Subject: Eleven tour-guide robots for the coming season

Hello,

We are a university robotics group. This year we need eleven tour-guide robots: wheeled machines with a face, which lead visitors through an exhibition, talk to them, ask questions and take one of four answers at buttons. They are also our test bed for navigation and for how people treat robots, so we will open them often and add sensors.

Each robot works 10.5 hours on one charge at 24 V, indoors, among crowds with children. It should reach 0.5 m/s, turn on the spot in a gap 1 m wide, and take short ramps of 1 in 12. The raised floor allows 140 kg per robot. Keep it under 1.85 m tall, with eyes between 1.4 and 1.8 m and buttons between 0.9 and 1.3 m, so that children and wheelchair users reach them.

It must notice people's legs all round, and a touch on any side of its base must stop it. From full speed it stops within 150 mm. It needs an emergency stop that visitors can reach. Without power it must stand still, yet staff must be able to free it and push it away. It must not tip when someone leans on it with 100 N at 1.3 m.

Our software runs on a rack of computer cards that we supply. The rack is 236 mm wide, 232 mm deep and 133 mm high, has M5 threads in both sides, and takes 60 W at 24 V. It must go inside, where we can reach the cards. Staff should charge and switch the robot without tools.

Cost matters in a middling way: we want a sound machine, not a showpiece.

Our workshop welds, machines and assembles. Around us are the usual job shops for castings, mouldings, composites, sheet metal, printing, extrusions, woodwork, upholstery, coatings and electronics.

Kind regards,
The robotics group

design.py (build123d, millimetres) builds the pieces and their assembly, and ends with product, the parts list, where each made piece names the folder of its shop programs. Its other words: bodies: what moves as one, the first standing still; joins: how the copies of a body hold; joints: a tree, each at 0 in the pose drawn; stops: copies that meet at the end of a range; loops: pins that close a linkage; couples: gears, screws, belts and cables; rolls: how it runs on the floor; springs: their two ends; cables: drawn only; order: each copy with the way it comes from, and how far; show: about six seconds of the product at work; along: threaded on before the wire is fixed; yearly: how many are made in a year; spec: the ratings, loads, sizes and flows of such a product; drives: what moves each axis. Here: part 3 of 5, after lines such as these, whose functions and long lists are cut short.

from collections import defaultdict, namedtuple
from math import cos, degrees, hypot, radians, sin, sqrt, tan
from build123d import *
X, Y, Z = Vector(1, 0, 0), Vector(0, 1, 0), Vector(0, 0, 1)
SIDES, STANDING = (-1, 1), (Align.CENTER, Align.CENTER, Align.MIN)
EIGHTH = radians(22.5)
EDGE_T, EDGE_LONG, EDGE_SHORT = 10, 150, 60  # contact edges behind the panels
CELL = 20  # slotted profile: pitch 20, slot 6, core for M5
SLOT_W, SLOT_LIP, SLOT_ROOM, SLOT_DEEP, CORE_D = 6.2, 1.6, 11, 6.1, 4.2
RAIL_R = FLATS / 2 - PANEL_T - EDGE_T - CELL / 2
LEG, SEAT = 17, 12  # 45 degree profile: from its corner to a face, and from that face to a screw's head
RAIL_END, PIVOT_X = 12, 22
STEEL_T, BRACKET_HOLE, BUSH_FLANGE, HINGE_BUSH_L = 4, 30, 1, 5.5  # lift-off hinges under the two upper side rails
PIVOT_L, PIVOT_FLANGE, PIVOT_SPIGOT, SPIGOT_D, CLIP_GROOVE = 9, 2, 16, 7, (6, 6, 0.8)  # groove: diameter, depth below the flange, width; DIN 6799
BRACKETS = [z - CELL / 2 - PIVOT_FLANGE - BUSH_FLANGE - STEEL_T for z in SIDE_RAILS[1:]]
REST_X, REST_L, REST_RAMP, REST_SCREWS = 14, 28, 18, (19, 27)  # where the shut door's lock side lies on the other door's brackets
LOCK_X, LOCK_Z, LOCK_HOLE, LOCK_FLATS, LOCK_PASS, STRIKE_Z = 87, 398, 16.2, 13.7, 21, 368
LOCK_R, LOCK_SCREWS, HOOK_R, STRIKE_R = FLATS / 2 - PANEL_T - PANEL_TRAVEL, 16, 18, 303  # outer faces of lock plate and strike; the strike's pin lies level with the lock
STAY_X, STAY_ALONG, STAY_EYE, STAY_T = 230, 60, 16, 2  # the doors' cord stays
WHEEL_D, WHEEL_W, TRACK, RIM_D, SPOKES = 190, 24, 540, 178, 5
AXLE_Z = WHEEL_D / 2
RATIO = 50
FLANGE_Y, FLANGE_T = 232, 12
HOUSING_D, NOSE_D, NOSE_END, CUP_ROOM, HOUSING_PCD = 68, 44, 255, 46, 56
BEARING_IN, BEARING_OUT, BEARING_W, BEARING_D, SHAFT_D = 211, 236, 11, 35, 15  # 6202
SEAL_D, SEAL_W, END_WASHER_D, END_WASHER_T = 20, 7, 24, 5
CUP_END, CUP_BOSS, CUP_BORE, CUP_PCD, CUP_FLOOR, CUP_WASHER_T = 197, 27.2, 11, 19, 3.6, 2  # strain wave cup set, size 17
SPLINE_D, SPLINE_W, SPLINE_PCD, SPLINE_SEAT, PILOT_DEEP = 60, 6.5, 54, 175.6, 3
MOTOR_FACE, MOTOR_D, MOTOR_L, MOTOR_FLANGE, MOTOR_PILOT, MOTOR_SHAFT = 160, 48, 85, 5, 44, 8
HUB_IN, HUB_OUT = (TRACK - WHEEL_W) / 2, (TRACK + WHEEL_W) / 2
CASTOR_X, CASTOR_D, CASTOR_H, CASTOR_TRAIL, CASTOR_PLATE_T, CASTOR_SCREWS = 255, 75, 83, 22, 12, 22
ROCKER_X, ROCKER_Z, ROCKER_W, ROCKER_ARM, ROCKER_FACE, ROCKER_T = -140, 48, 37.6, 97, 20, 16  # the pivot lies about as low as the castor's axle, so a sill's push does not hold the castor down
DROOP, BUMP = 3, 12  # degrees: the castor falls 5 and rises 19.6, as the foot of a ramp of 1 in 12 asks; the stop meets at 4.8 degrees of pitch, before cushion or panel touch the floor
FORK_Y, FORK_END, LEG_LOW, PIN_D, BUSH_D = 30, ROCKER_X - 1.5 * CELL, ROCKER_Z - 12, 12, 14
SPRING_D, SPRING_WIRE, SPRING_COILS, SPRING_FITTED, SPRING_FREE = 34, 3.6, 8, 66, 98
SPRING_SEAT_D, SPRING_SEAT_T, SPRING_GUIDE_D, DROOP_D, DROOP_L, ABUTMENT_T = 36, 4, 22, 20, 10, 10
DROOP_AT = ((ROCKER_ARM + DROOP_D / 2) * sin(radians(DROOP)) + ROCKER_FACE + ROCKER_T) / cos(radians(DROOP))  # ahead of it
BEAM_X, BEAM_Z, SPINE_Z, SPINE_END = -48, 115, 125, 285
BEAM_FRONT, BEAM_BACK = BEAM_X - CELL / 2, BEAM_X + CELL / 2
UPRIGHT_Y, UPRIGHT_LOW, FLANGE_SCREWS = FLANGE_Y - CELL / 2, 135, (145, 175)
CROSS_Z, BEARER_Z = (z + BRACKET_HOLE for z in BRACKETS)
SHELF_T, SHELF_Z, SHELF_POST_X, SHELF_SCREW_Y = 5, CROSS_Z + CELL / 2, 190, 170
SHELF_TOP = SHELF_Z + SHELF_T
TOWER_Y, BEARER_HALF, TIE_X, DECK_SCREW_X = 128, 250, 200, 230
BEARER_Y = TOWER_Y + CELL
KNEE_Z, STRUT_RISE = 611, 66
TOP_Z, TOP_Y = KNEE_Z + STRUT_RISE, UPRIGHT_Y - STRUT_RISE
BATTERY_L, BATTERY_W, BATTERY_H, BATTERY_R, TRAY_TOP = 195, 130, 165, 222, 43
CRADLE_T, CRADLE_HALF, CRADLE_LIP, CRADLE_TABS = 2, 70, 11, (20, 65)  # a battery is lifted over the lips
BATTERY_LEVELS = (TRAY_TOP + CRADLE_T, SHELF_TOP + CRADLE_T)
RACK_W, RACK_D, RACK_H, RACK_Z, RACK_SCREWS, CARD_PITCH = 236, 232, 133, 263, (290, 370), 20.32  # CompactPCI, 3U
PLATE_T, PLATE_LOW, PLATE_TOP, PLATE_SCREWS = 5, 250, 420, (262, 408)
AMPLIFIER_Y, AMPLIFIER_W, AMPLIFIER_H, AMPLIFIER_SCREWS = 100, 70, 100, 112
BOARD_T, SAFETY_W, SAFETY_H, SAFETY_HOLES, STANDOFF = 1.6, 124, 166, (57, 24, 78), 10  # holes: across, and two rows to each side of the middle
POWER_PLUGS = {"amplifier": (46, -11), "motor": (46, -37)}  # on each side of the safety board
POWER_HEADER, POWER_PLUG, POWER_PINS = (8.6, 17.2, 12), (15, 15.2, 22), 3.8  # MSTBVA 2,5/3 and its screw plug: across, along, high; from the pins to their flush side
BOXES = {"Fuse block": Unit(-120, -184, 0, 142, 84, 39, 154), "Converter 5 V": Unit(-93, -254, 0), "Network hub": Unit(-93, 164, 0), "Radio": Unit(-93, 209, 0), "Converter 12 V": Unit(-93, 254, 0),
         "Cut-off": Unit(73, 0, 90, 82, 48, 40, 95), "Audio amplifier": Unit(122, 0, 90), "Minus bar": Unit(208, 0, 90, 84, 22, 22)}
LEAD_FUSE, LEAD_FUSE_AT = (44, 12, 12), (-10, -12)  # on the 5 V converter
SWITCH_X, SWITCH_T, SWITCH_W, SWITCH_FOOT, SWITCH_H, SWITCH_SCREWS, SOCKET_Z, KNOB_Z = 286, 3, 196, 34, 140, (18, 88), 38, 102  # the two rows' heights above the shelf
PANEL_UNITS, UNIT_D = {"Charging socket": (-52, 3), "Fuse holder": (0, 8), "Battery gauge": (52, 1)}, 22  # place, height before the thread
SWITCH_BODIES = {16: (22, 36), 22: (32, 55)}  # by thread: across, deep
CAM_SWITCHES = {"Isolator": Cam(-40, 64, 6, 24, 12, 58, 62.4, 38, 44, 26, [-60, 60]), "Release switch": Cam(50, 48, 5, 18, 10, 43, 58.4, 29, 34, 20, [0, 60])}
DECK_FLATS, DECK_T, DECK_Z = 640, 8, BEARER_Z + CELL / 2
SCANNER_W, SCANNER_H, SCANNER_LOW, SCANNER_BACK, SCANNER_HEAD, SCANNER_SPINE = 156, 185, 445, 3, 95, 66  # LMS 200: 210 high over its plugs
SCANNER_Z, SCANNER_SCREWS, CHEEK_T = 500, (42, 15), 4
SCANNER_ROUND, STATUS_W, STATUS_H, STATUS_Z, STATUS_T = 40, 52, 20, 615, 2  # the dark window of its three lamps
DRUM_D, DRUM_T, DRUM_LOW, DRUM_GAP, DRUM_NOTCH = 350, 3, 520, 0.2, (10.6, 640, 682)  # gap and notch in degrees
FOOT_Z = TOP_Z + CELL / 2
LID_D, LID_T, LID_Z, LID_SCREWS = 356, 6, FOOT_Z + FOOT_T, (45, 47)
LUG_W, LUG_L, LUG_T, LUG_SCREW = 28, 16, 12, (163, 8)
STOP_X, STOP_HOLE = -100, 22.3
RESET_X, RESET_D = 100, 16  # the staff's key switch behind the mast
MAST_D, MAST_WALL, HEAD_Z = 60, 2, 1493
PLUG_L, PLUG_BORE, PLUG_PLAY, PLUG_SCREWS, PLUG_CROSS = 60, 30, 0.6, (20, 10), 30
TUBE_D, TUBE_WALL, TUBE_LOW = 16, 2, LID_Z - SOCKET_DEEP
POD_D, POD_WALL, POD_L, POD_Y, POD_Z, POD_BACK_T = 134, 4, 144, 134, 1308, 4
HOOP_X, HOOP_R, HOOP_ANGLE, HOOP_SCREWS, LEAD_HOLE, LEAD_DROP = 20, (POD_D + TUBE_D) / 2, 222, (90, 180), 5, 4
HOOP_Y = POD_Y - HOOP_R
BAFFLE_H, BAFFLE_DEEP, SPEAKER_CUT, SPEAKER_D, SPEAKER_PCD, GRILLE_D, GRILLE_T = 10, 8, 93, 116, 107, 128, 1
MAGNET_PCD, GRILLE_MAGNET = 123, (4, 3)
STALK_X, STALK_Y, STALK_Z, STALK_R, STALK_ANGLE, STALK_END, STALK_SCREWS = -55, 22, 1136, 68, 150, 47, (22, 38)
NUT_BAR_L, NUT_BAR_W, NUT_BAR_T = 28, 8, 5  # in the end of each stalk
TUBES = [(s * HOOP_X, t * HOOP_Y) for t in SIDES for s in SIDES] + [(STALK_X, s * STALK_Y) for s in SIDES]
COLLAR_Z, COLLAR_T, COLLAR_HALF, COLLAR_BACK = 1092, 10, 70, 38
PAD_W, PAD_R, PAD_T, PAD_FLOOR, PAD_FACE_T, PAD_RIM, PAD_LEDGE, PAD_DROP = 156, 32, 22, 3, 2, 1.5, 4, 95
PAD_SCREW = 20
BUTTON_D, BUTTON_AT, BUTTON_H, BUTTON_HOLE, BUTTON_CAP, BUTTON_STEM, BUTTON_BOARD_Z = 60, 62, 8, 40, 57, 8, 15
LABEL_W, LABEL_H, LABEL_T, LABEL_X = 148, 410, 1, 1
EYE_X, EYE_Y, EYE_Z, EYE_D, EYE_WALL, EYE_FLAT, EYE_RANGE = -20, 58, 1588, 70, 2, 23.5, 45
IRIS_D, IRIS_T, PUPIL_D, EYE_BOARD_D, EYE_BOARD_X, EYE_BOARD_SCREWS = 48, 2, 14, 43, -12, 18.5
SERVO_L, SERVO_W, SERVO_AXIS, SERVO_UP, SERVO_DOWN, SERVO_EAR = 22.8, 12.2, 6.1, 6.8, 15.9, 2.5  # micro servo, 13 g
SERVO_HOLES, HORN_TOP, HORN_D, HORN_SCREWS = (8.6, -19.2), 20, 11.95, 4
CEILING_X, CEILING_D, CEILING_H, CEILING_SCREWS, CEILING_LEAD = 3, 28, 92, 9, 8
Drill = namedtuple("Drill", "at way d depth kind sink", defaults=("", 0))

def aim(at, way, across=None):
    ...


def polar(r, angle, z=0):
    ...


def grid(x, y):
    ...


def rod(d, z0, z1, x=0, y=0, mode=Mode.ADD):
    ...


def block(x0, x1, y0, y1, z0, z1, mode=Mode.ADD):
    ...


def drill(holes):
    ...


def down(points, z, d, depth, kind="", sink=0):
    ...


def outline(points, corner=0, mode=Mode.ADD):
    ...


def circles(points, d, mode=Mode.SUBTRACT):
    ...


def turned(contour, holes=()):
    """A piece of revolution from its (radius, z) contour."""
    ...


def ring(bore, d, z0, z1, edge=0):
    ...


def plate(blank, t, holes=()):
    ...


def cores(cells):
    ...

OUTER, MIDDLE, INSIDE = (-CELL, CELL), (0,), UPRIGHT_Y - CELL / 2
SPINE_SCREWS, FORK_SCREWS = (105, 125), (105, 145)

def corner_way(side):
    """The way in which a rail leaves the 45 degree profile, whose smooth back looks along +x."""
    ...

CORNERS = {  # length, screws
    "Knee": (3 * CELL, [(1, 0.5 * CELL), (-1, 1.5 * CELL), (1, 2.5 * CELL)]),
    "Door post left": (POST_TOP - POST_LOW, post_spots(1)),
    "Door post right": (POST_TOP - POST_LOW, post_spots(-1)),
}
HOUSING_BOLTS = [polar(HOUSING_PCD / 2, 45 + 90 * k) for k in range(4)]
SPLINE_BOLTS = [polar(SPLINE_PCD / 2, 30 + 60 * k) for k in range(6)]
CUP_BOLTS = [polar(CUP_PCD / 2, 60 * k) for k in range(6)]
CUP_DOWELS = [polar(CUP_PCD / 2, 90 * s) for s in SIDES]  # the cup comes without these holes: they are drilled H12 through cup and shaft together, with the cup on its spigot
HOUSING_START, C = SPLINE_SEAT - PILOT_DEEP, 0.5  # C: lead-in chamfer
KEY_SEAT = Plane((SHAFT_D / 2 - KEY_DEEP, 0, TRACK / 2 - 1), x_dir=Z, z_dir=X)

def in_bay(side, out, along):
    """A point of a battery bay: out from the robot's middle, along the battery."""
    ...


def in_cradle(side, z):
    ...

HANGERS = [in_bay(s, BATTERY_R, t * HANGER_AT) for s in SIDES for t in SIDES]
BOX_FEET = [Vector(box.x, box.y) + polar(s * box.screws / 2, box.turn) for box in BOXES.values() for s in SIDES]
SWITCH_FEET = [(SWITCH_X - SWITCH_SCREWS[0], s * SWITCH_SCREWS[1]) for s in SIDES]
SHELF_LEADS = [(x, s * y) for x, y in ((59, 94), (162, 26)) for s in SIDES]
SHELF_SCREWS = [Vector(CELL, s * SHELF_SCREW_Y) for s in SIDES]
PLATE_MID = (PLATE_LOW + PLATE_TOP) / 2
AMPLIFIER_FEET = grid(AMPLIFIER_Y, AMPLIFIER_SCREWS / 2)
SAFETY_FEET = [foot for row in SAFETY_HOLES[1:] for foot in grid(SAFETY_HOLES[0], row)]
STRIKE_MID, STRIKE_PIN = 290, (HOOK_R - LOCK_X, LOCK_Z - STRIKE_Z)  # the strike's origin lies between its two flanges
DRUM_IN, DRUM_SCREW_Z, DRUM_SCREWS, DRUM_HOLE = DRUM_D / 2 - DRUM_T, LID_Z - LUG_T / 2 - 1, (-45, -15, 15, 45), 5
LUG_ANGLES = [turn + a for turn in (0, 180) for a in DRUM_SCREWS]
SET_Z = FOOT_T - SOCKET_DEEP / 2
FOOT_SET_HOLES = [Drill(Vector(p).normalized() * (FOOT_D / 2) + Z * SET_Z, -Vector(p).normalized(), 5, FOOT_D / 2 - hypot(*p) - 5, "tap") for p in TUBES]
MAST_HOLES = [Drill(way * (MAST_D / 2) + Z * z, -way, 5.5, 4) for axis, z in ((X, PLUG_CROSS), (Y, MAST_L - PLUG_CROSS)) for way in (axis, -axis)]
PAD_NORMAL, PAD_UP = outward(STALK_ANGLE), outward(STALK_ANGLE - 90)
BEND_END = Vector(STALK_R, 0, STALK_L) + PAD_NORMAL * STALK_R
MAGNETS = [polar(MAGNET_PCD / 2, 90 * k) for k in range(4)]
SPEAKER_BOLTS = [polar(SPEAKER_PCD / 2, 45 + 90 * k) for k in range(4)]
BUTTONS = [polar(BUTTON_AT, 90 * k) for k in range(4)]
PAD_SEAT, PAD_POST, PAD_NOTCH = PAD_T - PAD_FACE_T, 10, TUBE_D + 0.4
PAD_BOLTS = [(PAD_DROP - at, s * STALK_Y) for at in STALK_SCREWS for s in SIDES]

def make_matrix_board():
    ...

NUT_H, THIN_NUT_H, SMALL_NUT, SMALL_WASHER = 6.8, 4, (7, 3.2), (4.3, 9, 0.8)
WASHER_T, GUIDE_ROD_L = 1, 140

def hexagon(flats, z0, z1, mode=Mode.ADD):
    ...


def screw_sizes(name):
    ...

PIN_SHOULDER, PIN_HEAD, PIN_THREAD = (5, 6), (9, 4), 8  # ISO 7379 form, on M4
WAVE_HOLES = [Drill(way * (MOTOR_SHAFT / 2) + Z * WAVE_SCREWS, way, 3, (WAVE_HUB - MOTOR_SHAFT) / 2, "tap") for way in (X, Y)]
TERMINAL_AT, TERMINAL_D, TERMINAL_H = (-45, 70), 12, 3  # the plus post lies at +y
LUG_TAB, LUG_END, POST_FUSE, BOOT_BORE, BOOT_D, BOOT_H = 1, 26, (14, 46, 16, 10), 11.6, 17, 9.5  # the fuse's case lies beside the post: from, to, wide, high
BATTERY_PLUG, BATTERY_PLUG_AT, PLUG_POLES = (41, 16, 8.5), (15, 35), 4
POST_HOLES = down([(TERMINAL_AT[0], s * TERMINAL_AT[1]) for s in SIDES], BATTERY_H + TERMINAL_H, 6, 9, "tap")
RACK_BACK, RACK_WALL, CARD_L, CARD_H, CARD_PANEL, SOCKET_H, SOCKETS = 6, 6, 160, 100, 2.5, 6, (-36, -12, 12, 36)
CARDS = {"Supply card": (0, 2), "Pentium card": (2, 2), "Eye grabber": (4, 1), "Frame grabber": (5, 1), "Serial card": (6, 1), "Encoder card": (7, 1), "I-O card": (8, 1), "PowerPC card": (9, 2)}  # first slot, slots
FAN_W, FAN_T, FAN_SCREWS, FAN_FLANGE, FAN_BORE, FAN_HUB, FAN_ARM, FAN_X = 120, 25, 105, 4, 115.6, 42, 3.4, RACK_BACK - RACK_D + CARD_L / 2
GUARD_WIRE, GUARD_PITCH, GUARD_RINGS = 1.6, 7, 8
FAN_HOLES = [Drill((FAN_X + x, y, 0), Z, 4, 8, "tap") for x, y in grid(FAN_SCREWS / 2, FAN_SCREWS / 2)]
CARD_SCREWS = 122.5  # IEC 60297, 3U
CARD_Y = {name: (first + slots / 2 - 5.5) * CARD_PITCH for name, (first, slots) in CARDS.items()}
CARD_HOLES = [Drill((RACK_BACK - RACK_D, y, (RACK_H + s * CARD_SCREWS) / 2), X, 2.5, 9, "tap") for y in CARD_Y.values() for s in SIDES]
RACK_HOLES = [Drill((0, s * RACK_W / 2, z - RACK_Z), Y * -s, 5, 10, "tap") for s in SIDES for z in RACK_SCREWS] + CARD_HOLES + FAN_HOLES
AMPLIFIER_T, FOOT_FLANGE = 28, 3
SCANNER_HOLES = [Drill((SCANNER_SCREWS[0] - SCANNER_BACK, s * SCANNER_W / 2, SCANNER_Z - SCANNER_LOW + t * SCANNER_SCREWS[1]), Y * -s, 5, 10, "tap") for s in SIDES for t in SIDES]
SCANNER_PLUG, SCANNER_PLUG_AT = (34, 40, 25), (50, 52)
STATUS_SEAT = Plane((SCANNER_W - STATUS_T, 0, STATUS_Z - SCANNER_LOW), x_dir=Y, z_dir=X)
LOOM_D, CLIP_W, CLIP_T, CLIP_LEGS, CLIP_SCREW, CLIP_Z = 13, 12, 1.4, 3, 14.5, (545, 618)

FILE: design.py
def make_rack():
    front, w = RACK_BACK - RACK_D, RACK_W / 2
    with BuildPart() as rack:
        block(front, RACK_BACK, -w, w, 0, RACK_H)
        chamfer(rack.edges().filter_by(Axis.Z).group_by(Axis.X)[-1], 1)  # lead-in between the posts
        block(front, RACK_BACK - 2, RACK_WALL - w, w - RACK_WALL, 10, RACK_H - 10, Mode.SUBTRACT)
        block(front + CARD_L + 4, front + CARD_L + 8, -w, w, 0, RACK_H)  # backplane
        for s in SIDES:
            block(-8, RACK_BACK - 1, s * w, s * (w - 12), 0, RACK_H)
        with Locations((front + CARD_L / 2, 0, RACK_H / 2)):
            with GridLocations(0, CARD_PITCH, 1, 11):
                Box(CARD_L - 30, 10, RACK_H, mode=Mode.SUBTRACT)  # vents
        drill(RACK_HOLES)
    return rack.part


def make_card(slots):  # its front looks along -x
    w = slots * CARD_PITCH / 2 - 0.2
    with BuildPart() as card:
        block(-CARD_PANEL, 0, -w, w, 2 - RACK_H / 2, RACK_H / 2 - 2)
        block(0, CARD_L + 4, 2 - w, 2 - w + BOARD_T, -CARD_H / 2, CARD_H / 2)
        block(40, 110, 2 - w, w - 4, -30, 30)
        for z in SOCKETS:
            block(-CARD_PANEL - SOCKET_H, 0, -7, 7, z - 8, z + 8)
        drill([Drill((0, 0, s * CARD_SCREWS / 2), -X, 2.8, CARD_PANEL) for s in SIDES])
    return card.part


def make_fan_frame():  # it blows toward -z
    with BuildPart() as frame:
        with BuildSketch(Plane.XY, Plane.XY.offset(FAN_T - FAN_FLANGE)):
            RectangleRounded(FAN_W, FAN_W, 6)
            circles(grid(FAN_SCREWS / 2, FAN_SCREWS / 2), 4.3)
        extrude(amount=FAN_FLANGE)
        rod(FAN_W - 0.4, 0, FAN_T)
        rod(FAN_BORE, 0, FAN_T, mode=Mode.SUBTRACT)
        rod(FAN_HUB, 0, FAN_ARM)
        with PolarLocations(0, 2, angular_range=180):
            Box(FAN_BORE + 1, 4.4, FAN_ARM, align=STANDING)
        rod(3, 0, FAN_T - 5)
    return frame.part


def make_fan_rotor():
    low, high, span = FAN_ARM + 0.4, FAN_T - 0.5, (FAN_BORE - FAN_HUB) / 2
    with BuildPart() as rotor:
        with PolarLocations((FAN_HUB + span) / 2 - 3.5, 7):
            with Locations((0, 0, (low + high) / 2)):
                Box(span, 22, 1.3, rotation=(40, 0, 0))
        rod(FAN_HUB, low, high)
        rod(3.1, low, FAN_T - 4.9, mode=Mode.SUBTRACT)
    return rotor.part


def make_fan_guard():
    eyes = grid(FAN_SCREWS / 2, FAN_SCREWS / 2)
    with BuildSketch() as wires:
        for k in range(GUARD_RINGS):
            Circle(FAN_BORE / 2 - k * GUARD_PITCH)
            Circle(FAN_BORE / 2 - k * GUARD_PITCH - GUARD_WIRE, mode=Mode.SUBTRACT)
        for turn in (-45, 45):
            Rectangle(FAN_SCREWS * sqrt(2), 2 * GUARD_WIRE, rotation=turn)
        circles(eyes, 4.6 + 2 * GUARD_WIRE, Mode.ADD)
        circles(eyes, 4.6)
    return plate(wires.sketch, GUARD_WIRE)


def make_unit(length, width, height, screws):
    """An electronic unit in a case with two fixing lugs."""
    with BuildPart() as unit:
        with BuildSketch():
            RectangleRounded(screws + 11, width, 3)
            circles([(s * screws / 2, 0) for s in SIDES], 4.5)
        extrude(amount=FOOT_FLANGE)
        block(-length / 2, length / 2, -width / 2, width / 2, 0, height)
    return unit.part


def make_box(name):
    return make_unit(*BOXES[name][3:])


def make_lead_fuse():
    with BuildPart() as holder:
        Box(*LEAD_FUSE, align=STANDING)
        chamfer(holder.edges().filter_by(Axis.X), 2)
    return holder.part


def make_power_plug():  # header and plug, mated; the plug overhangs toward +x
    with BuildPart() as plug:
        for (wide, long, high), low in ((POWER_HEADER, 0), (POWER_PLUG, POWER_HEADER[2])):
            block(-POWER_PINS, wide - POWER_PINS, -long / 2, long / 2, low, high)
    return plug.part


def cam_holes(cam):
    return down(grid(cam.screws, cam.screws), -SWITCH_T, 4, 12, "tap")

def make_cam_body(cam):  # its stack of contacts stands behind the panel
    with BuildPart() as body:
        with BuildSketch(Plane.XY.offset(-SWITCH_T)):
            RectangleRounded(cam.body, cam.body, 2)
        extrude(amount=-cam.deep)
        drill(cam_holes(cam) + down([(0, 0)], -SWITCH_T, cam.hole - 4, 7))
    return body.part


def make_cam_plate(cam):
    with BuildSketch() as blank:
        RectangleRounded(cam.plate, cam.plate, 3)
        Circle(cam.hole / 2 - 2, mode=Mode.SUBTRACT)
        circles(grid(cam.screws, cam.screws), 4.3)
    return plate(blank.sketch, cam.plate_t)


def make_cam_knob(cam):
    low = cam.plate_t + 0.1
    with BuildPart() as knob:
        rod(cam.knob, low, low + 3)
        with BuildSketch(Plane.XY.offset(low + 3)):
            SlotOverall(cam.grip, cam.knob / 4)
        extrude(amount=cam.high - 3.1, taper=3)
        rod(cam.hole - 4.1, -SWITCH_T - 6, low)
    return knob.part


def make_panel_unit(d, knob, wall=SWITCH_T):
    """A switch, holder, gauge or socket that stands behind a panel, with its thread through it."""
    across, deep = SWITCH_BODIES[d]
    with BuildPart() as unit:
        rod(across, -wall - deep, -wall)
        rod(d, -wall, 7)
        rod(d - 5, 7, 7 + knob)
    return unit.part


def make_scanner():  # it looks along +x
    w, low = SCANNER_W / 2, SCANNER_H - SCANNER_HEAD
    with BuildPart() as scanner:
        block(0, SCANNER_W, -w, w, low, SCANNER_H)
        fillet(scanner.edges().filter_by(Axis.Z).group_by(Axis.X)[-1], SCANNER_ROUND)
        block(0, SCANNER_SPINE, -w, w, 0, low)
        chamfer(scanner.edges().filter_by(Axis.Z).group_by(Axis.X)[0], 1)  # lead-in between the cheeks
        with BuildSketch(STATUS_SEAT):
            RectangleRounded(STATUS_W, STATUS_H, 4)
        extrude(amount=STATUS_T, mode=Mode.SUBTRACT)
        drill(SCANNER_HOLES)
    return scanner.part


def make_status_window():
    with BuildPart() as window:
        with BuildSketch(STATUS_SEAT):
            RectangleRounded(STATUS_W, STATUS_H, 4)
        extrude(amount=STATUS_T - C)
        with BuildSketch(STATUS_SEAT):
            with GridLocations(STATUS_W / 4, 0, 3, 1):
                Circle(3)
        extrude(amount=STATUS_T)
    return window.part


def make_scanner_plug():
    with BuildPart() as plug:
        Box(*SCANNER_PLUG, align=STANDING)
        chamfer(plug.edges().group_by(Axis.Z)[-1], 2)
    return plug.part


def make_scanner_window():
    r, high = SCANNER_W / 2, SCANNER_H - SCANNER_HEAD
    with BuildPart() as window:
        with Locations((r, 0)):
            add(turned([(0, 0), (r - 3, 0), (r - 1, 2), (r - 1, 26), (r - 6, 26), (r - 24, high), (0, high)]))
        block(0, SCANNER_SPINE, -r, r, 0, high, Mode.SUBTRACT)
    return window.part


def make_contact_edge(length):
    side = [(-SLOT_LIP - 1.6, 5), (-SLOT_LIP, 5), (-SLOT_LIP, 3), (0, 3), (0, 8), (EDGE_T, 8)]
    with BuildPart() as edge:
        with BuildSketch():
            outline(side + [(x, -y) for x, y in side[::-1]])
            circles([(EDGE_T / 2, 0)], 6)
        extrude(amount=length / 2, both=True)
    return edge.part


LOCK_D, LOCK_L, LOCK_HEAD, LOCK_PLUG, CAM_L, CAM_W, CAM_T = 16, 16, (19, 9), 11, 25.5, 13, 2
STOP_COLLAR, STOP_HEAD, STOP_THREAD, STOP_TRAVEL, STOP_DEEP = (36, 22), (34, 40, 25), (22, 13), 5, 47


def make_lock_barrel():
    with BuildPart() as barrel:
        rod(LOCK_D, -LOCK_L, 0)
        Box(LOCK_D, LOCK_FLATS - 0.2, 2 * LOCK_L, mode=Mode.INTERSECT)
        rod(LOCK_HEAD[0], 0, LOCK_HEAD[1])
        chamfer(barrel.edges().group_by(Axis.Z)[-1], 0.8)
        rod(LOCK_PLUG + 0.1, -LOCK_L, LOCK_HEAD[1], mode=Mode.SUBTRACT)
    return barrel.part


def make_lock_plug():
    with BuildPart() as plug:
        rod(LOCK_PLUG, -LOCK_L - 0.2, LOCK_HEAD[1])
        block(-3.4, 3.4, -1.1, 1.1, -12, LOCK_HEAD[1], Mode.SUBTRACT)
    return plug.part


def make_lock_cam():  # its hook meets the pin square to the line from the lock's axis, so a pull on the door does not turn it
    with BuildPart() as cam:
        with BuildSketch(Plane.XY.offset(-LOCK_L - 0.2)):
            Circle(CAM_L)
            outline([(0, 0), tuple(polar(2 * CAM_L, -16))[:2], tuple(polar(2 * CAM_L, 32))[:2], (0, CAM_W / 2)], mode=Mode.INTERSECT)
            Circle(CAM_W / 2)
            SlotArc(Edge.make_circle(HOOK_R, start_angle=-40, end_angle=0), PIN_SHOULDER[0] + 0.4, mode=Mode.SUBTRACT)
            with Locations((HOOK_R, 0)):
                Rectangle(PIN_SHOULDER[0] + 0.4, CAM_L, align=(Align.CENTER, Align.MAX), mode=Mode.SUBTRACT)
        extrude(amount=-CAM_T)
        hexagon(7, -LOCK_L - 5.7, -LOCK_L - 1)
    return cam.part


def make_stop_body():
    (d, h), (thread, length) = STOP_COLLAR, STOP_THREAD
    return turned([(0, -length), (thread / 2, -length), (thread / 2, 0), (d / 2 - 3, 0), (d / 2, h), (9.1, h), (9.1, h - 2 * STOP_TRAVEL), (0, h - 2 * STOP_TRAVEL)])


def make_stop_head():
    (low, top, h), seat = STOP_HEAD, STOP_COLLAR[1] + STOP_TRAVEL
    return turned([(0, seat - 2 * STOP_TRAVEL), (9, seat - 2 * STOP_TRAVEL), (9, seat), (low / 2, seat), (top / 2, seat + h - 3), (top / 2 - 3, seat + h), (0, seat + h)])


def make_stop_contacts():
    with BuildPart() as contacts:
        block(-14.5, 14.5, -14.5, 14.5, -STOP_THREAD[1] - 6, -STOP_THREAD[1])
        block(-10, 10, -19, 19, -STOP_DEEP, -STOP_THREAD[1] - 6)
    return contacts.part


SPEAKER_RIM, SPEAKER_DEEP, MAGNET_D, MAGNET_L = 2, 26, 66, 24
SERVO_COLLAR, SERVO_SPLINE = (11.6, 4), 4.8
HORN_HOLES = down([(s * HORN_SCREWS, 0) for s in SIDES], HORN_TOP, 2, 5, "tap")
CEILING_HOLES = [Drill((0, s * CEILING_SCREWS, 0), Z, 3, 6, "tap") for s in SIDES]


def make_speaker():
    r = SPEAKER_CUT / 2 - 0.5
    return turned([(0, -SPEAKER_DEEP), (MAGNET_D / 2 - 4, -SPEAKER_DEEP), (r, -5), (r, 0), (SPEAKER_D / 2, 0), (SPEAKER_D / 2, SPEAKER_RIM), (r - 2, SPEAKER_RIM), (14, -18), (0, -13)],
                  down(SPEAKER_BOLTS, SPEAKER_RIM, 3.4, SPEAKER_RIM))


def make_speaker_magnet():
    return turned(ring(0, MAGNET_D, -SPEAKER_DEEP - MAGNET_L, -SPEAKER_DEEP, 2))


def make_servo_case():
    with BuildPart() as case:
        block(SERVO_AXIS - SERVO_L, SERVO_AXIS, -SERVO_W / 2, SERVO_W / 2, -SERVO_DOWN, SERVO_UP)
        block(SERVO_HOLES[1] - 2.25, SERVO_HOLES[0] + 2.25, -SERVO_W / 2, SERVO_W / 2, 0, SERVO_EAR)
        rod(SERVO_COLLAR[0], SERVO_UP, SERVO_UP + SERVO_COLLAR[1])
        rod(5.6, SERVO_UP, SERVO_UP + SERVO_COLLAR[1], -6.6)
        rod(SERVO_SPLINE + 0.1, 0, HORN_TOP, mode=Mode.SUBTRACT)
        drill(down([(x, 0) for x in SERVO_HOLES], SERVO_EAR, 2.05, SERVO_EAR))
    return case.part


def make_servo_horn():
    hub = SERVO_UP + SERVO_COLLAR[1] + 0.1
    return turned([(0, 0.1), (SERVO_SPLINE / 2, 0.1), (SERVO_SPLINE / 2, hub), (4, hub), (4, HORN_TOP - 5), (HORN_D / 2, HORN_TOP - 5), (HORN_D / 2, HORN_TOP), (0, HORN_TOP)], HORN_HOLES)


def make_eye_camera():
    with BuildPart() as camera:
        add(make_matrix_board())
        block(-8, 8, -8, 8, 0, 6)
        rod(PUPIL_D, 0, EYE_FLAT + EYE_BOARD_X)
        rod(PUPIL_D - 5, EYE_FLAT + EYE_BOARD_X - 1, EYE_FLAT, mode=Mode.SUBTRACT)
    return camera.part


def make_ceiling_camera():
    r = CEILING_D / 2
    return turned([(0, 0), (r, 0), (r, CEILING_H - 24), (r - 2, CEILING_H - 24), (r - 2, CEILING_H - 20), (r, CEILING_H - 20), (r, CEILING_H), (r - 3, CEILING_H), (r - 5, CEILING_H - 3), (0, CEILING_H - 3)], CEILING_HOLES)


# ======== Putting it together: where each copy goes, on which body, and in which order

PLACES, BODIES, JOINS = defaultdict(list), defaultdict(list, base=[]), []
JOINTS, STOPS, LOOPS, COUPLES, DRIVES, SPRINGS, ROLLING = [], [], [], [], [], [], []
NAMES = {-1: "left", 1: "right"}


def numbers(vector):
    return [round(v, 4) + 0 for v in vector]


def join(how, first, *others):
    JOINS.extend([first, other, how] for other in others)


class Bench:
    """Pieces that are put together step by step, in one frame of reference."""

    def __init__(self, frame=Location(), body="base"):
        self.frame, self.body, self.steps = frame, body, []

    def point(self, at):
        return (self.frame * Pos(at)).position

    def way(self, way):
        return self.point(way) - self.frame.position

    def aside(self, frame=Location(), body=None):
        return Bench(self.frame * frame, body or self.body)

    def place(self, name, at=Location(), body=None):
        PLACES[name].append(self.frame * at)
        BODIES[body or self.body].append(f"{name}-{len(PLACES[name])}")
        return BODIES[body or self.body][-1]

    def step(self, copies, *moves):
        """The copies come in along these moves, which are given from their place outward."""
        if len(moves) > 1:
            self.steps.append({"put": copies, "path": [numbers(self.way(move)) for move in moves]})
        elif moves:
            self.steps.append({"put": copies, "from": numbers(self.way(moves[0]).normalized()), "travel": round(moves[0].length, 1)})
        else:
            self.steps.append({"put": copies})
        return copies

    def put(self, name, at=Location(), *moves, body=None):
        return self.step([self.place(name, at, body)], *moves)[0]

    def put_all(self, name, places, *moves, body=None):
        return self.step([self.place(name, at, body) for at in places], *moves)

    def take(self, name, group, *moves):
        self.steps.append({"group": name, "steps": group.steps})
        self.step(["@" + name], *moves)

    def screws(self, name, seats, out, body=None):
        return self.put_all(name, [aim(seat, out) for seat in seats], out * (screw_sizes(name)[2] + 6), body=body)

    def hammer_nuts(self, faces, out, slide):
        return self.put_all("Hammer nut", [aim(Vector(face) - out * SLOT_LIP, out, slide) for face in faces], slide)

    def stay_eye(self, face, out, way, slide):
        self.hammer_nuts([face], out, slide)
        self.put("Stay eye", aim(face, out, way), out * 8)
        self.screws("Washer screw M5x8", [face + out * STAY_T], out)

    def corner_screws(self, frame, spots):
        for side, z in spots:
            self.steps += self.aside(frame).with_screw(corner_way(side) * (LEG - SEAT) + Z * z, -corner_way(side))

    def with_screw(self, seat, out):
        self.put("Cap screw M5x25", aim(seat, out), out * 50)
        return self.steps

    def hinge(self, name, on, at, axis, **more):
        JOINTS.append({"name": name, "type": "hinge", "on": on, "moves": name, "at": numbers(self.point(at)), "axis": numbers(self.way(axis)), **more})


def fit_castor(bench, x, name, seat):
    at = Vector(x, 0, CASTOR_H)
    axle = Vector(x + CASTOR_TRAIL, 0, CASTOR_D / 2)
    parts = bench.step([bench.place("Castor stem", Pos(at)), bench.place("Castor body", Pos(at), name + " swivel"), bench.place("Castor wheels", aim(axle, Y), name + " castor")], Z * -30)
    join("glue", seat, parts[0])  # a thread with threadlocker
    bench.hinge(name + " swivel", bench.body, at, Z)
    bench.hinge(name + " castor", name + " swivel", axle, Y)
    ROLLING.append([name + " castor", parts[2]])


def fit_beams(robot):
    robot.put("Drive beam", aim((BEAM_X, -FLANGE_Y, BEAM_Z), Y, Z))
    robot.put("Castor beam", aim((BEAM_BACK, 0, SPINE_Z), X, Z), X * 30)
    robot.put("Abutment", aim((BEAM_FRONT, 0, SPINE_Z), -X, Z), X * -30)
    robot.screws("Cap screw M5x45", [(BEAM_FRONT - ABUTMENT_T, 0, z) for z in SPINE_SCREWS], -X)
    robot.put_all("Fork beam", [aim((BEAM_FRONT, s * FORK_Y, SPINE_Z), -X, Z) for s in SIDES], X * -30)
    robot.screws("Washer screw M5x35", [(BEAM_BACK, s * FORK_Y, z) for s in SIDES for z in FORK_SCREWS], X)
    robot.put_all("Fork leg", [Pos(ROCKER_X, s * FORK_Y, LEG_LOW) for s in SIDES], Z * -20)
    robot.screws("Washer screw M5x70", [(ROCKER_X + c, s * FORK_Y, SPINE_Z + 1.5 * CELL) for s in SIDES for c in OUTER], Z)
    low = SPINE_Z - 1.5 * CELL
    robot.put("Shelf post", Pos(SHELF_POST_X, 0, low + 3 * CELL), Z * 30)
    robot.screws("Washer screw M5x70", [(SHELF_POST_X, 0, low)], -Z)
    robot.hammer_nuts([(CASTOR_X + s * CASTOR_SCREWS, 0, low) for s in SIDES], -Z, X * 70)
    seat = robot.put("Castor plate", Pos(CASTOR_X, 0, CASTOR_H), Z * -30)
    robot.screws("Washer screw M5x18", [(CASTOR_X + s * CASTOR_SCREWS, 0, CASTOR_H) for s in SIDES], -Z)
    fit_castor(robot, CASTOR_X, "rear", seat)


def fit_suspension(robot):
    def on_rod(x):
        return aim((x, 0, ROCKER_Z + ROCKER_ARM), -X)

    pivot, arm, ahead = Vector(ROCKER_X, 0, ROCKER_Z), ROCKER_X - ROCKER_FACE, X * -190
    seat = arm + SPRING_FITTED
    robot.put("Guide rod", aim((BEAM_FRONT, 0, ROCKER_Z + ROCKER_ARM), X), ahead)
    for x in (BEAM_FRONT - ABUTMENT_T, seat + SPRING_SEAT_T + 2 * NUT_H, seat + SPRING_SEAT_T + NUT_H):
        robot.put("Nut M8", on_rod(x), ahead)
    bump = robot.put("Spring seat", on_rod(seat), ahead)
    spring = robot.put("Spring", on_rod(seat), ahead)
    crank = robot.aside(aim(pivot, -Y, X), "rocker")
    rocker = crank.put("Rocker")
    join("press", rocker, *[crank.put("Rocker bush", aim(Z * (s * ROCKER_W / 2), Z * s), Z * (s * 15)) for s in SIDES])  # sold oversize for an H7 hole; drawn as fitted
    crank.put("Rocker pin", Location(), Z * 50, body="base")
    robot.take("rocker", crank, X * -70)
    for s in SIDES:
        robot.screws("Washer screw M5x30", [pivot + Y * (s * (FORK_Y + CELL / 2))], Y * s)
    droop = robot.put("Droop stop", on_rod(ROCKER_X - DROOP_AT), X * -30)
    robot.put("Thin nut M8", on_rod(ROCKER_X - DROOP_AT - DROOP_L), X * -30)
    robot.hinge("rocker", "base", pivot, Y, range=[-DROOP, BUMP])
    STOPS.extend({"joint": "rocker", "at": at, "between": [rocker, stop]} for at, stop in ((-DROOP, droop), (BUMP, bump)))
    SPRINGS.append({"copy": spring, "from": ["base", numbers(on_rod(seat).position)], "to": ["rocker", numbers(on_rod(arm).position)]})
    front = robot.aside(body="rocker")
    fit_castor(front, -CASTOR_X, "front", rocker)
    robot.steps += front.steps


def fit_bearing(bench, name, at, move, inner_body, outer_body):
    return bench.step([bench.place(name + " inner ring", at, inner_body), bench.place(name + " outer ring", at, outer_body)], move)


def fit_drive(robot, s):
    wheel, rotor = NAMES[s] + " wheel", NAMES[s] + " rotor"
    drive, gear = robot.aside(aim(Z * AXLE_Z, Y * s, X)), aim(Z * SPLINE_SEAT, -Z, X)
    housing = drive.put("Gear housing")
    bearings = [fit_bearing(drive, "Wheel bearing", Pos(0, 0, BEARING_IN), Z * -60, wheel, "base")]
    shaft = drive.put("Output shaft", Location(), Z * -120, body=wheel)
    drive.put("Bearing spacer", Location(), Z * 70, body=wheel)
    bearings.append(fit_bearing(drive, "Wheel bearing", Pos(0, 0, BEARING_OUT), Z * 60, wheel, "base"))
    seal = drive.put("Shaft seal", Pos(0, 0, NOSE_END - SEAL_W), Z * 50)
    drive.put("Seal sleeve", Location(), Z * 50, body=wheel)
    join("press", shaft, *[inner for inner, _ in bearings], drive.put("Key", KEY_SEAT.location, X * 20, body=wheel))  # the key's seat is P9, and the hub shuts it in; drawn at nominal size
    join("press", housing, seal, *[outer for _, outer in bearings])
    cup = drive.put("Flexspline", gear, Z * -40, body=wheel)  # on the shaft that it was drilled with, mark to mark
    for dowel in drive.put_all("Dowel", [aim(p + Z * (CUP_END - CUP_FLOOR), -Z, Y) for p in CUP_DOWELS], Z * -40, body=wheel):  # slots in the line of the load
        join("press", dowel, shaft, cup)  # it springs open in both holes, and the cup washer shuts it in
    drive.put("Cup washer", Pos(0, 0, CUP_END - CUP_FLOOR - CUP_WASHER_T), Z * -40, body=wheel)
    join("glue", shaft, *drive.put_all("Cap screw M3x12", [aim(p + Z * (CUP_END - CUP_FLOOR - CUP_WASHER_T), -Z) for p in CUP_BOLTS], Z * -45, body=wheel))  # threads with threadlocker
    drive.put("Circular spline", gear, Z * -20)
    motor = drive.aside()
    parts = motor.step([motor.place("Motor"), motor.place("Motor rotor", body=rotor)])
    wave = motor.put("Wave generator", gear, Z * 20, body=rotor)
    motor.put("Large washer", Pos(0, 0, SPLINE_SEAT), Z * 10, body=rotor)
    join("glue", parts[1], *motor.screws("Button screw M4x8", [Z * (SPLINE_SEAT + WASHER_T)], Z, rotor))  # a thread with threadlocker
    hub = motor.aside(gear)
    for hole in WAVE_HOLES:
        hub.screws("Set screw M3x5", [hole.at + hole.way * 5], hole.way, rotor)
    motor.steps += hub.steps
    motor.put("Motor ring", Location(), Z * 30)
    drive.take(NAMES[s] + " motor", motor, Z * -30)
    drive.put_all("Cap screw M3x30", [aim(p + Z * (MOTOR_FACE - MOTOR_FLANGE), -Z) for p in SPLINE_BOLTS], Z * -140)
    drive.put("Drive flange", drive.frame.inverse() * aim((0, s * (FLANGE_Y + FLANGE_T / 2) + FLANGE_T / 2, AXLE_Z), -Y, X), Z * 60)
    drive.screws("Cap screw M5x25", [p + Z * (FLANGE_Y + FLANGE_T) for p in HOUSING_BOLTS], Z)
    robot.take(NAMES[s] + " drive", drive, Y * (s * 200))
    robot.screws("Cap screw M5x25", [(BEAM_X, s * (FLANGE_Y + FLANGE_T), BEAM_Z + c) for c in cores(4)], Y * s)

    hub, tyre = drive.aside(Pos(0, 0, HUB_IN), wheel), drive.aside(Pos(0, 0, HUB_IN), wheel)
    rim, tread = tyre.put("Wheel"), tyre.place("Tread")
    tyre.steps.append({"put": [tread], "in_place": "poured"})
    join("overmould", tread, rim)
    hub.take(wheel, tyre, Z * 40)
    hub.put("End washer", Pos(0, 0, WHEEL_W), Z * 20)
    join("glue", shaft, *hub.screws("Sunk screw M6x16", [Z * (WHEEL_W + END_WASHER_T)], Z))  # a thread with threadlocker
    robot.steps += hub.steps
    for name in (wheel, rotor):
        robot.hinge(name, "base", (0, s * TRACK / 2, AXLE_Z), Y)
    COUPLES.append({"follows": rotor, "drive": wheel, "ratio": -RATIO, "between": [wave, cup], "unit": True})
    DRIVES.append({"joint": wheel, "by": parts, "rated": 10.5, "peak": 21, "speed": 360})  # at the gear's efficiency of 0.7
    ROLLING.append([wheel, tread])


def fit_table(robot):
    """Cross beam, shelf, tower posts, deck bearers and battery trays."""
    table = robot.aside()
    table.put("Cross beam", aim((0, -INSIDE, CROSS_Z), Y, X))
    for s, at in zip(SIDES, SHELF_SCREWS):
        table.hammer_nuts([at + Z * SHELF_Z], Z, Y * (s * 60))
    table.put("Shelf", Pos(0, 0, SHELF_Z), Z * 20)
    table.put_all("Shelf grommet", [Pos(x, y, SHELF_Z) for x, y in SHELF_LEADS], Z * 15)
    table.screws("Button screw M5x10", [at + Z * SHELF_TOP for at in SHELF_SCREWS], Z)
    table.put_all("Tower post", [Pos(0, s * TOWER_Y, SHELF_TOP) for s in SIDES], Z * 20)
    table.screws("Washer screw M5x40", [(0, s * TOWER_Y, CROSS_Z - CELL / 2) for s in SIDES], -Z)
    table.hammer_nuts([(CELL / 2, s * TOWER_Y, z) for s in SIDES for z in PLATE_SCREWS], X, Z * 420)
    for s in SIDES:
        bearer = table.aside()
        bearer.put("Deck bearer", aim((-BEARER_HALF, s * BEARER_Y, BEARER_Z), X, Z))
        bearer.put("Deck stub", aim((0, s * (BEARER_Y + CELL / 2), BEARER_Z), Y * s, X), Y * (s * 20))
        bearer.screws("Washer screw M5x35", [(x, s * (BEARER_Y - CELL / 2), BEARER_Z) for x in OUTER], Y * -s)
        for t in SIDES:
            bearer.hammer_nuts([(t * DECK_SCREW_X, s * BEARER_Y, DECK_Z)], Z, X * (t * 40))
        table.take(NAMES[s] + " bearer", bearer, Y * (s * 40))
        table.screws("Washer screw M5x55", [(0, s * (TOWER_Y - CELL / 2), BEARER_Z)], Y * -s)
    table.put_all("Deck tie", [aim((t * TIE_X, CELL / 2 - BEARER_Y, BEARER_Z), Y, X) for t in SIDES], Z * 40)
    for s in SIDES:
        table.screws("Washer screw M5x35", [(t * TIE_X, s * (BEARER_Y + CELL / 2), BEARER_Z) for t in SIDES], Y * s)
    table.put_all("Battery hanger", [aim(p + Z * BATTERY_LEVELS[0], Z, polar(1, 45)) for p in HANGERS], Z * -20)
    table.put_all("Cradle", [in_cradle(s, SHELF_TOP) for s in SIDES], Z * 20)
    table.screws("Cap screw M5x20", [p + Z * BATTERY_LEVELS[1] for p in HANGERS], Z)  # their heads are the upper batteries' side stops
    table.put_all("Cradle", [in_cradle(s, TRAY_TOP) for s in SIDES], Z * -20)
    table.put_all("Battery tray", [aim(in_bay(s, BATTERY_R, 0) + Z * (TRAY_TOP - SHELF_T), Z, polar(1, s * 45)) for s in SIDES], Z * -20)
    table.screws("Button screw M5x20", [p + Z * (TRAY_TOP - SHELF_T) for p in HANGERS], -Z)
    robot.take("table", table, Y * 10, Z * 570)
    robot.screws("Button screw M5x20", [(SHELF_POST_X, 0, SHELF_TOP)], Z)


def fit_frame(robot):
    """It grows from left to right, so that each part is laid against the last and none goes into a fork."""
    def to_flange(s):
        robot.screws("Washer screw M5x30", [(x, s * INSIDE, z) for x in OUTER for z in FLANGE_SCREWS], Y * -s)

    def to_table(s):
        robot.screws("Washer screw M5x35", [(0, s * FLANGE_Y, z) for z in (CROSS_Z, BEARER_Z)], Y * s)

    fit_drive(robot, -1)
    robot.put("Upright", Pos(0, -UPRIGHT_Y, UPRIGHT_LOW), Z * 70)
    to_flange(-1)
    fit_table(robot)
    to_table(-1)
    robot.put("Upright", Pos(0, UPRIGHT_Y, UPRIGHT_LOW), Y * 60)
    to_table(1)
    fit_drive(robot, 1)
    to_flange(1)


def fit_brackets(robot):
    """Gives the doors' brackets and strikes by side."""
    fittings = {}
    for s in SIDES:
        side = robot.aside(Rot(0, 0, 90 + s * 90))
        seats = [Vector(x, -FLANGE_Y, STRIKE_Z + BRACKET_HOLE) for x in OUTER]
        side.hammer_nuts(seats, -Y, Z * 220)
        strike = side.put("Strike", Pos(0, -STRIKE_MID, STRIKE_Z), Y * -30)
        side.screws("Washer screw M5x10", [seat - Y * STEEL_T for seat in seats], -Y)
        side.put("Strike pin", aim((STRIKE_PIN[0], -STRIKE_R, LOCK_Z), -Y), Y * -15)
        brackets = side.put_all("Hinge bracket", [Pos(PIVOT_X, -RAIL_R, z) for z in BRACKETS], Y * -30)
        side.screws("Button screw M5x40", [(x, -FLANGE_Y - STEEL_T, z + BRACKET_HOLE) for x in OUTER for z in BRACKETS], -Y)
        for bracket, z in zip(brackets, BRACKETS):
            join("press", bracket, side.put("Hinge bush", Pos(PIVOT_X, -RAIL_R, z + STEEL_T), Z * 15))  # sold oversize for an H7 hole; drawn as fitted
            side.put("Door rest", Pos(0, -RAIL_R, z + STEEL_T), Z * 15)
            side.screws("Cap screw M3x8", [(-x, -RAIL_R, z + STEEL_T + BUSH_FLANGE + PIVOT_FLANGE) for x in REST_SCREWS], Z)
        side.stay_eye(Vector(STAY_X, -BEARER_Y - CELL / 2, BEARER_Z), -Y, -Z, X * 40)
        fittings[s] = [*brackets, strike]
        robot.steps += side.steps
    return fittings


def fit_electrics(robot):
    robot.step([robot.place("Card rack", Pos(0, 0, RACK_Z))] + [robot.place(name, Pos(RACK_BACK - RACK_D, CARD_Y[name], RACK_Z + RACK_H / 2)) for name in CARDS], X * -280)
    robot.screws("Pan screw M2.5x8", [Vector(hole.at) + (-CARD_PANEL, 0, RACK_Z) for hole in CARD_HOLES], -X)
    for s in SIDES:
        robot.screws("Washer screw M5x30", [(0, s * (TOWER_Y + CELL / 2), z) for z in RACK_SCREWS], Y * s)
    fan = aim((FAN_X, 0, RACK_Z), -Z, X)
    robot.step([robot.place("Fan frame", fan), robot.place("Fan rotor", fan, "fan")], Z * -10, X * -200)
    robot.hinge("fan", "base", fan.position, Z)
    corners, inlet = [Vector(hole.at) for hole in FAN_HOLES], RACK_Z - FAN_T
    for at in corners:
        robot.put("Button screw M4x10", aim(at + Z * (RACK_Z - FAN_FLANGE), -Z), Z * -11, Y * at.Y)
    robot.put("Fan guard", fan * Pos(0, 0, FAN_T), Z * -10, X * -200)
    robot.screws("Button screw M4x12", [at + Z * (inlet - GUARD_WIRE) for at in corners], -Z)
    for at in corners:
        robot.put("Lock nut M4", Pos(at + Z * (inlet + FAN_FLANGE)), Z * 7, Y * at.Y)
    power = robot.aside(aim((CELL / 2, 0, PLATE_MID), X, Y))
    power.put("Heat sink plate")
    power.put_all("Amplifier", [aim((s * AMPLIFIER_Y, 0, PLATE_T), Z, Y) for s in SIDES], Z * 20)
    power.screws("Cap screw M4x8", [(x, y, PLATE_T + FOOT_FLANGE) for x, y in AMPLIFIER_FEET], Z)
    power.put_all("Standoff", [Pos(x, y, PLATE_T) for x, y in SAFETY_FEET], Z * 20)
    board, face = power.put("Safety board", Pos(0, 0, PLATE_T + STANDOFF), Z * 30), PLATE_T + STANDOFF + BOARD_T
    power.screws("Pan screw M3x6", [(x, y, face) for x, y in SAFETY_FEET], Z)
    join("solder", board, *power.put_all("Power plug", [aim((s * x, y, face), Z, X * s) for s in SIDES for x, y in POWER_PLUGS.values()], Z * 30))  # the headers come with the board
    robot.take("power plate", power, X * 20, Z * 6, X * 270)
    robot.screws("Button screw M5x10", [(CELL / 2 + PLATE_T, s * TOWER_Y, z) for s in SIDES for z in PLATE_SCREWS], X)
    boxes = {name: robot.put(name, Location((box.x, box.y, SHELF_TOP), (0, 0, box.turn)), Z * 10, X * (250 if box.x > 0 else -200)) for name, box in BOXES.items()}
    for pair in zip(BOX_FEET[::2], BOX_FEET[1::2]):
        robot.put_all("Cap screw M4x8", [aim(p + Z * (SHELF_TOP + FOOT_FLANGE), Z) for p in pair], Z * 50)
    join("glue", boxes["Converter 5 V"], robot.put("Lead fuse", Pos(on_box("Converter 5 V", *LEAD_FUSE_AT)), Z * 15))  # on a self-adhesive base
    fit_switches(robot)


def on_box(name, dx, dy):
    box = BOXES[name]
    return Vector(box.x + dx, box.y + dy, SHELF_TOP + box.height)


def fit_switches(robot):
    """The panel is wired on the bench, and stands behind the hatch."""
    switches = robot.aside()
    switches.put("Switch panel", aim((SWITCH_X - SWITCH_FOOT, 0, SHELF_TOP), Z, -Y))
    for name, (y, _) in PANEL_UNITS.items():
        at = aim((SWITCH_X, y, SHELF_TOP + SOCKET_Z), X)
        switches.put(name, at, X * -90)
        switches.put(f"Panel nut M{UNIT_D}", at, X * 35)
    for name, cam in CAM_SWITCHES.items():
        unit, knob = switches.aside(aim((SWITCH_X, cam.y, SHELF_TOP + KNOB_Z), X, Z)), name.lower()
        unit.put(name, Location(), Z * -30)
        front = unit.step([unit.place(name + " plate"), unit.place(name + " knob", body=knob)], Z * 30)
        unit.screws("Button screw M4x16", [(x, y, cam.plate_t) for x, y in grid(cam.screws, cam.screws)], Z)
        unit.hinge(knob, "base", (0, 0, 0), -Z, range=cam.turn, holds_by=front)
        switches.steps += unit.steps
    robot.take("switches", switches, Z * 5, X * 120)
    robot.screws("Cap screw M4x8", [(x, y, SHELF_TOP + SWITCH_T) for x, y in SWITCH_FEET], Z)


def in_battery(side, z):
    return aim(in_bay(side, BATTERY_R, 0) + Z * z, Z, polar(1, side * 45))


def fit_batteries(robot):
    """Each gets its fuse, leads, boots and plug on the bench, so no tool comes near a post inside the robot."""
    for s in SIDES:
        for level, z in zip(("lower", "upper"), BATTERY_LEVELS):
            pack = robot.aside(in_battery(s, z))
            battery = pack.put("Battery")
            for name, hole in zip(("Ring terminal", "Terminal fuse"), POST_HOLES):
                pack.put(name, Pos(hole.at), Z * 10)
                pack.screws("Button screw M6x8", [Vector(hole.at) + Z * LUG_TAB], Z)
                join("press", battery, pack.put("Terminal boot", Pos(Vector(hole.at) - Z * TERMINAL_H), Z * 15))
            join("glue", battery, pack.put("Pack plug", Pos(*BATTERY_PLUG_AT, BATTERY_H), Z * 10))  # on a self-adhesive base
            robot.take(f"{NAMES[s]} {level} battery", pack, Z * (CRADLE_LIP - CRADLE_T + 1), polar(160, s * 45))
            strap = robot.place("Strap", in_battery(s, z - CRADLE_T - SHELF_T))
            robot.steps.append({"put": [strap], "in_place": "tied"})
            join("tie", strap, battery, "Shelf-1" if level == "upper" else f"Battery tray-{SIDES.index(s) + 1}")

def fit_deck(robot):
    deck, seats = robot.put("Deck", Pos(0, 0, DECK_Z), Z * 220), [Vector(x, y, DECK_Z + DECK_T) for x, y in grid(DECK_SCREW_X, BEARER_Y)]
    robot.put_all("Nylon washer", [Pos(p) for p in seats], Z * 10)
    robot.screws("Button screw M5x14", [p + Z * WASHER_T for p in seats], Z)
    join("rests", deck, *robot.put_all("Strut sleeve", [Pos(0, s * UPRIGHT_Y, DECK_Z + DECK_T) for s in SIDES], Z * 140))
    cheek_y = SCANNER_W / 2 + CHEEK_T
    for s in SIDES:
        cheek = robot.aside()
        cheek.put("Scanner stub", aim((0, s * cheek_y, SCANNER_Z), Y * s, Z))
        cheek.put("Scanner cheek", aim((0, s * cheek_y, SCANNER_Z), Y * -s, X), Y * (-s * 20))
        cheek.screws("Sunk screw M5x16", [(0, s * SCANNER_W / 2, SCANNER_Z + c) for c in cores(2)], Y * -s)
        robot.take(NAMES[s] + " cheek", cheek, Z * 210)
        robot.screws("Washer screw M5x30", [(0, s * (TOWER_Y + CELL / 2), SCANNER_Z + c) for c in cores(2)], Y * s)
        for z in CLIP_Z:
            seat = Vector(-CELL / 2, s * TOWER_Y, z)
            robot.hammer_nuts([seat], -X, Z * 130)
            robot.put("Cable clip", aim(seat - Y * (s * CLIP_SCREW), -X, Y * s), X * -20)
            robot.screws("Button screw M5x8", [seat - X * CLIP_LEGS], -X)


def fit_scanners(robot):
    """They go in, and come out, where a half of the drum is off."""
    for t in SIDES:
        at = aim((t * SCANNER_BACK, 0, SCANNER_LOW), Z, X * t)
        robot.step([robot.place(name, at) for name in ("Scanner", "Scanner window", "Status window")], Z * (DECK_Z + DECK_T + 1 - SCANNER_LOW), X * (t * 330))
        robot.put_all("Scanner plug", [at * Pos(SCANNER_PLUG_AT[0], s * SCANNER_PLUG_AT[1], SCANNER_H) for s in SIDES], Z * 8, X * (t * 160))
    for s in SIDES:
        robot.screws("Cap screw M5x12", [(x, s * (SCANNER_W / 2 + CHEEK_T), SCANNER_Z + z) for x, z in grid(*SCANNER_SCREWS)], Y * s)


def fit_top(robot):
    top, spots, knees = robot.aside(), CORNERS["Knee"][1], []
    top.put("Top beam", aim((0, LEG - TOP_Y, TOP_Z), Y, X))
    top.put_all("Beam grommet", [Pos(HOOP_X, s * HOOP_Y, TOP_Z - CELL / 2) for s in SIDES], Z * 30)
    top.put("Mast foot", Pos(0, 0, FOOT_Z), Z * 20)
    top.put("Mast plug", Pos(0, 0, LID_Z), Z * 20)
    top.screws("Washer screw M5x55", [(x, y, TOP_Z - CELL / 2) for x, y in grid(*PLUG_SCREWS)], -Z)
    for s in SIDES:
        upper = aim((-s * 1.5 * CELL, s * TOP_Y, TOP_Z), X * s, (0, s * sin(EIGHTH), cos(EIGHTH)))
        lower = aim((s * 1.5 * CELL, s * UPRIGHT_Y, KNEE_Z), X * -s, (0, s * cos(EIGHTH), sin(EIGHTH)))
        rise = Vector(0, -s, 1).normalized()
        top.put("Knee", upper, Y * (s * 20))
        top.corner_screws(upper, spots[::2])
        top.put("Strut", aim(Vector(0, s * UPRIGHT_Y, KNEE_Z) + rise * LEG, rise, X), rise * -20)
        top.corner_screws(upper, spots[1:2])
        top.put("Knee", lower, rise * -20)
        top.corner_screws(lower, spots[1:2])
        knees.append(lower)
    robot.take("top frame", top, Z * 90)
    for lower in knees:
        robot.corner_screws(lower, spots[::2])
    robot.screws("Washer screw M5x35", [(0, s * TOWER_Y, FOOT_Z) for s in SIDES], Z)

    lid, at = robot.aside(Pos(0, 0, LID_Z)), Pos(STOP_X, 0, LID_T)
    lid.put("Lid")
    lid.put_all("Drum lug", [Location((0, 0, -LUG_T), (0, 0, a)) for a in LUG_ANGLES], Z * -20)
    lid.screws("Cap screw M4x18", [Vector(*LUG_SCREW, -LUG_T).rotate(Axis.Z, a) for a in LUG_ANGLES], -Z)
    button = lid.step([lid.place("Stop button body", at), lid.place("Stop button head", at, "stop button")], Z * 30)
    lid.put("Stop button nut", Pos(STOP_X, 0, -6), Z * -20)
    lid.put("Stop button contacts", at, Z * -20)
    lid.put("Reset switch", Pos(RESET_X, 0, LID_T), Z * -20)
    lid.put(f"Panel nut M{RESET_D}", Pos(RESET_X, 0, LID_T), Z * 15)
    JOINTS.append({"name": "stop button", "type": "slide", "on": "base", "moves": "stop button", "at": numbers(lid.point(at.position)), "axis": [0, 0, -1], "range": [0, STOP_TRAVEL], "holds_by": button})
    robot.take("lid", lid, Z * 120)
    robot.screws("Sunk screw M5x16", [(x, y, LID_Z + LID_T) for x, y in grid(*LID_SCREWS)], Z)


def fit_mast(robot):
    robot.put("Mast", Pos(0, 0, LID_Z), Z * 80)
    collar = robot.put("Collar", Pos(0, 0, COLLAR_Z), Z * 420)
    robot.screws("Set screw M5x8", [(COLLAR_BACK, 0, COLLAR_Z + COLLAR_T / 2)], X)
    robot.put("Mast plug", aim(Z * HEAD_Z, -Z, Y), Z * 80)
    for hole in MAST_HOLES:
        robot.screws("Button screw M5x10", [hole.at + Z * LID_Z], -hole.way)
    for x, y in TUBES:
        robot.put(*(("Stalk", aim((x, y, TUBE_LOW), Z, -X)) if x == STALK_X else ("Hoop", aim((x, y, TUBE_LOW), Z, Y * y))), Z * 420)
    for (x, y), hole in zip(TUBES, FOOT_SET_HOLES):
        robot.screws("Set screw M5x10", [Vector(x, y, FOOT_Z + SET_Z) - hole.way * (TUBE_D / 2 + 10)], -hole.way)
    for turn in (0, 180):
        robot.put("Drum half", Rot(0, 0, turn), polar(200, turn))
    for a in LUG_ANGLES:
        robot.screws("Button screw M4x10", [polar(DRUM_D / 2, a, DRUM_SCREW_Z)], polar(1, a))
    for s in SIDES:
        join("glue", collar, robot.put("Label card", aim((LABEL_X, s * (COLLAR_HALF + LABEL_T / 2) + LABEL_T / 2, LID_Z + LID_T), -Y, X), Y * (s * 120)))  # taped


def fit_pod(robot, s):
    pod = robot.aside(aim((0, s * POD_Y, POD_Z), X * s, Y * s))
    tube, bore = pod.put("Pod", Location(), Z * (-s * 130)), POD_D / 2 - POD_WALL
    for a in HOOP_SCREWS:
        out, seat = polar(1, 180 - a), sqrt(bore ** 2 - (SMALL_WASHER[1] / 2) ** 2)
        pod.screws("Button screw M4x30", [out * (POD_D / 2 + TUBE_D) + Z * (t * HOOP_X) for t in SIDES], out)
        for name, at in (("Nylon washer M4", seat), ("Lock nut M4", seat - SMALL_WASHER[2])):
            pod.put_all(name, [aim(out * at + Z * (t * HOOP_X), -out, out.cross(Z)) for t in SIDES], out * -20, Z * (s * 110))
    join("press", tube, pod.put("Lead bush", aim((0.6 - bore, -LEAD_DROP, s * HOOP_X), -X), X * 15, Z * (s * 80)))  # rubber, sold oversize; drawn as fitted
    robot.steps += pod.steps
    front = robot.aside(aim((-POD_L / 2, s * POD_Y, POD_Z), -X, Y))
    baffle = front.put("Baffle")
    front.step([front.place("Speaker"), front.place("Speaker magnet")], Z * 70)
    front.screws("Tapping screw 2.9x9.5", [p + Z * SPEAKER_RIM for p in SPEAKER_BOLTS], Z)
    magnets = front.put_all("Magnet", [Pos(p + Z * (BAFFLE_H - GRILLE_T - GRILLE_MAGNET[1])) for p in MAGNETS], Z * 10)
    join("glue", baffle, tube, *magnets)
    join("magnet", front.put("Grille", Pos(0, 0, BAFFLE_H - GRILLE_T), Z * 10), *magnets)
    robot.take(NAMES[s] + " speaker", front, X * -70)
    join("glue", tube, robot.put("Pod back", aim((POD_L / 2, s * POD_Y, POD_Z), X), X * 20))


STALK_FOOT = aim((STALK_X, 0, TUBE_LOW), Z, -X)
PAD_FRAME = STALK_FOOT * aim(BEND_END - PAD_UP * PAD_DROP - PAD_NORMAL * (PAD_FLOOR + TUBE_D / 2), PAD_NORMAL, PAD_UP)


def fit_pad(robot):
    pad, face = robot.aside(PAD_FRAME), robot.aside(PAD_FRAME)
    bed = PAD_FLOOR + TUBE_D / 2 - sqrt((TUBE_D / 2 - TUBE_WALL) ** 2 - (NUT_BAR_W / 2) ** 2)
    pad.put_all("Nut bar", [Pos(PAD_DROP, s * STALK_Y, bed) for s in SIDES], X * -40)
    pad.put("Pad tray", Location(), Z * -22, X * -80)
    pad.screws("Button screw M4x12", PAD_BOLTS, -Z)
    join("glue", face.put("Pad face", Pos(0, 0, PAD_SEAT)), *face.put_all("Button ring", [Pos(p) for p in BUTTONS], Z * 20))
    face.put_all("Button", [Pos(p) for p in BUTTONS], Z * 30)
    face.put("Button board", Pos(0, 0, BUTTON_BOARD_Z - BOARD_T), Z * -20)
    face.screws("Pan screw M3x8", [p + Z * (BUTTON_BOARD_Z - BOARD_T) for p in BUTTONS], -Z)
    pad.take("buttons", face, Z * 30)
    pad.screws("Button screw M3x8", [(PAD_SCREW, 0, PAD_T)], Z)
    robot.steps += pad.steps


def fit_servo(bench, frame, move, turns, horn_turn=0):
    """A servo with its ear screws; its horn belongs to the body that it turns."""
    parts = bench.step([bench.place("Servo", frame), bench.place("Servo horn", frame * Rot(0, 0, horn_turn), turns)], move)
    ears = bench.aside(frame)
    ears.screws("Tapping screw 2x8", [(x, 0, SERVO_EAR) for x in SERVO_HOLES], Z)
    bench.steps += ears.steps
    return parts
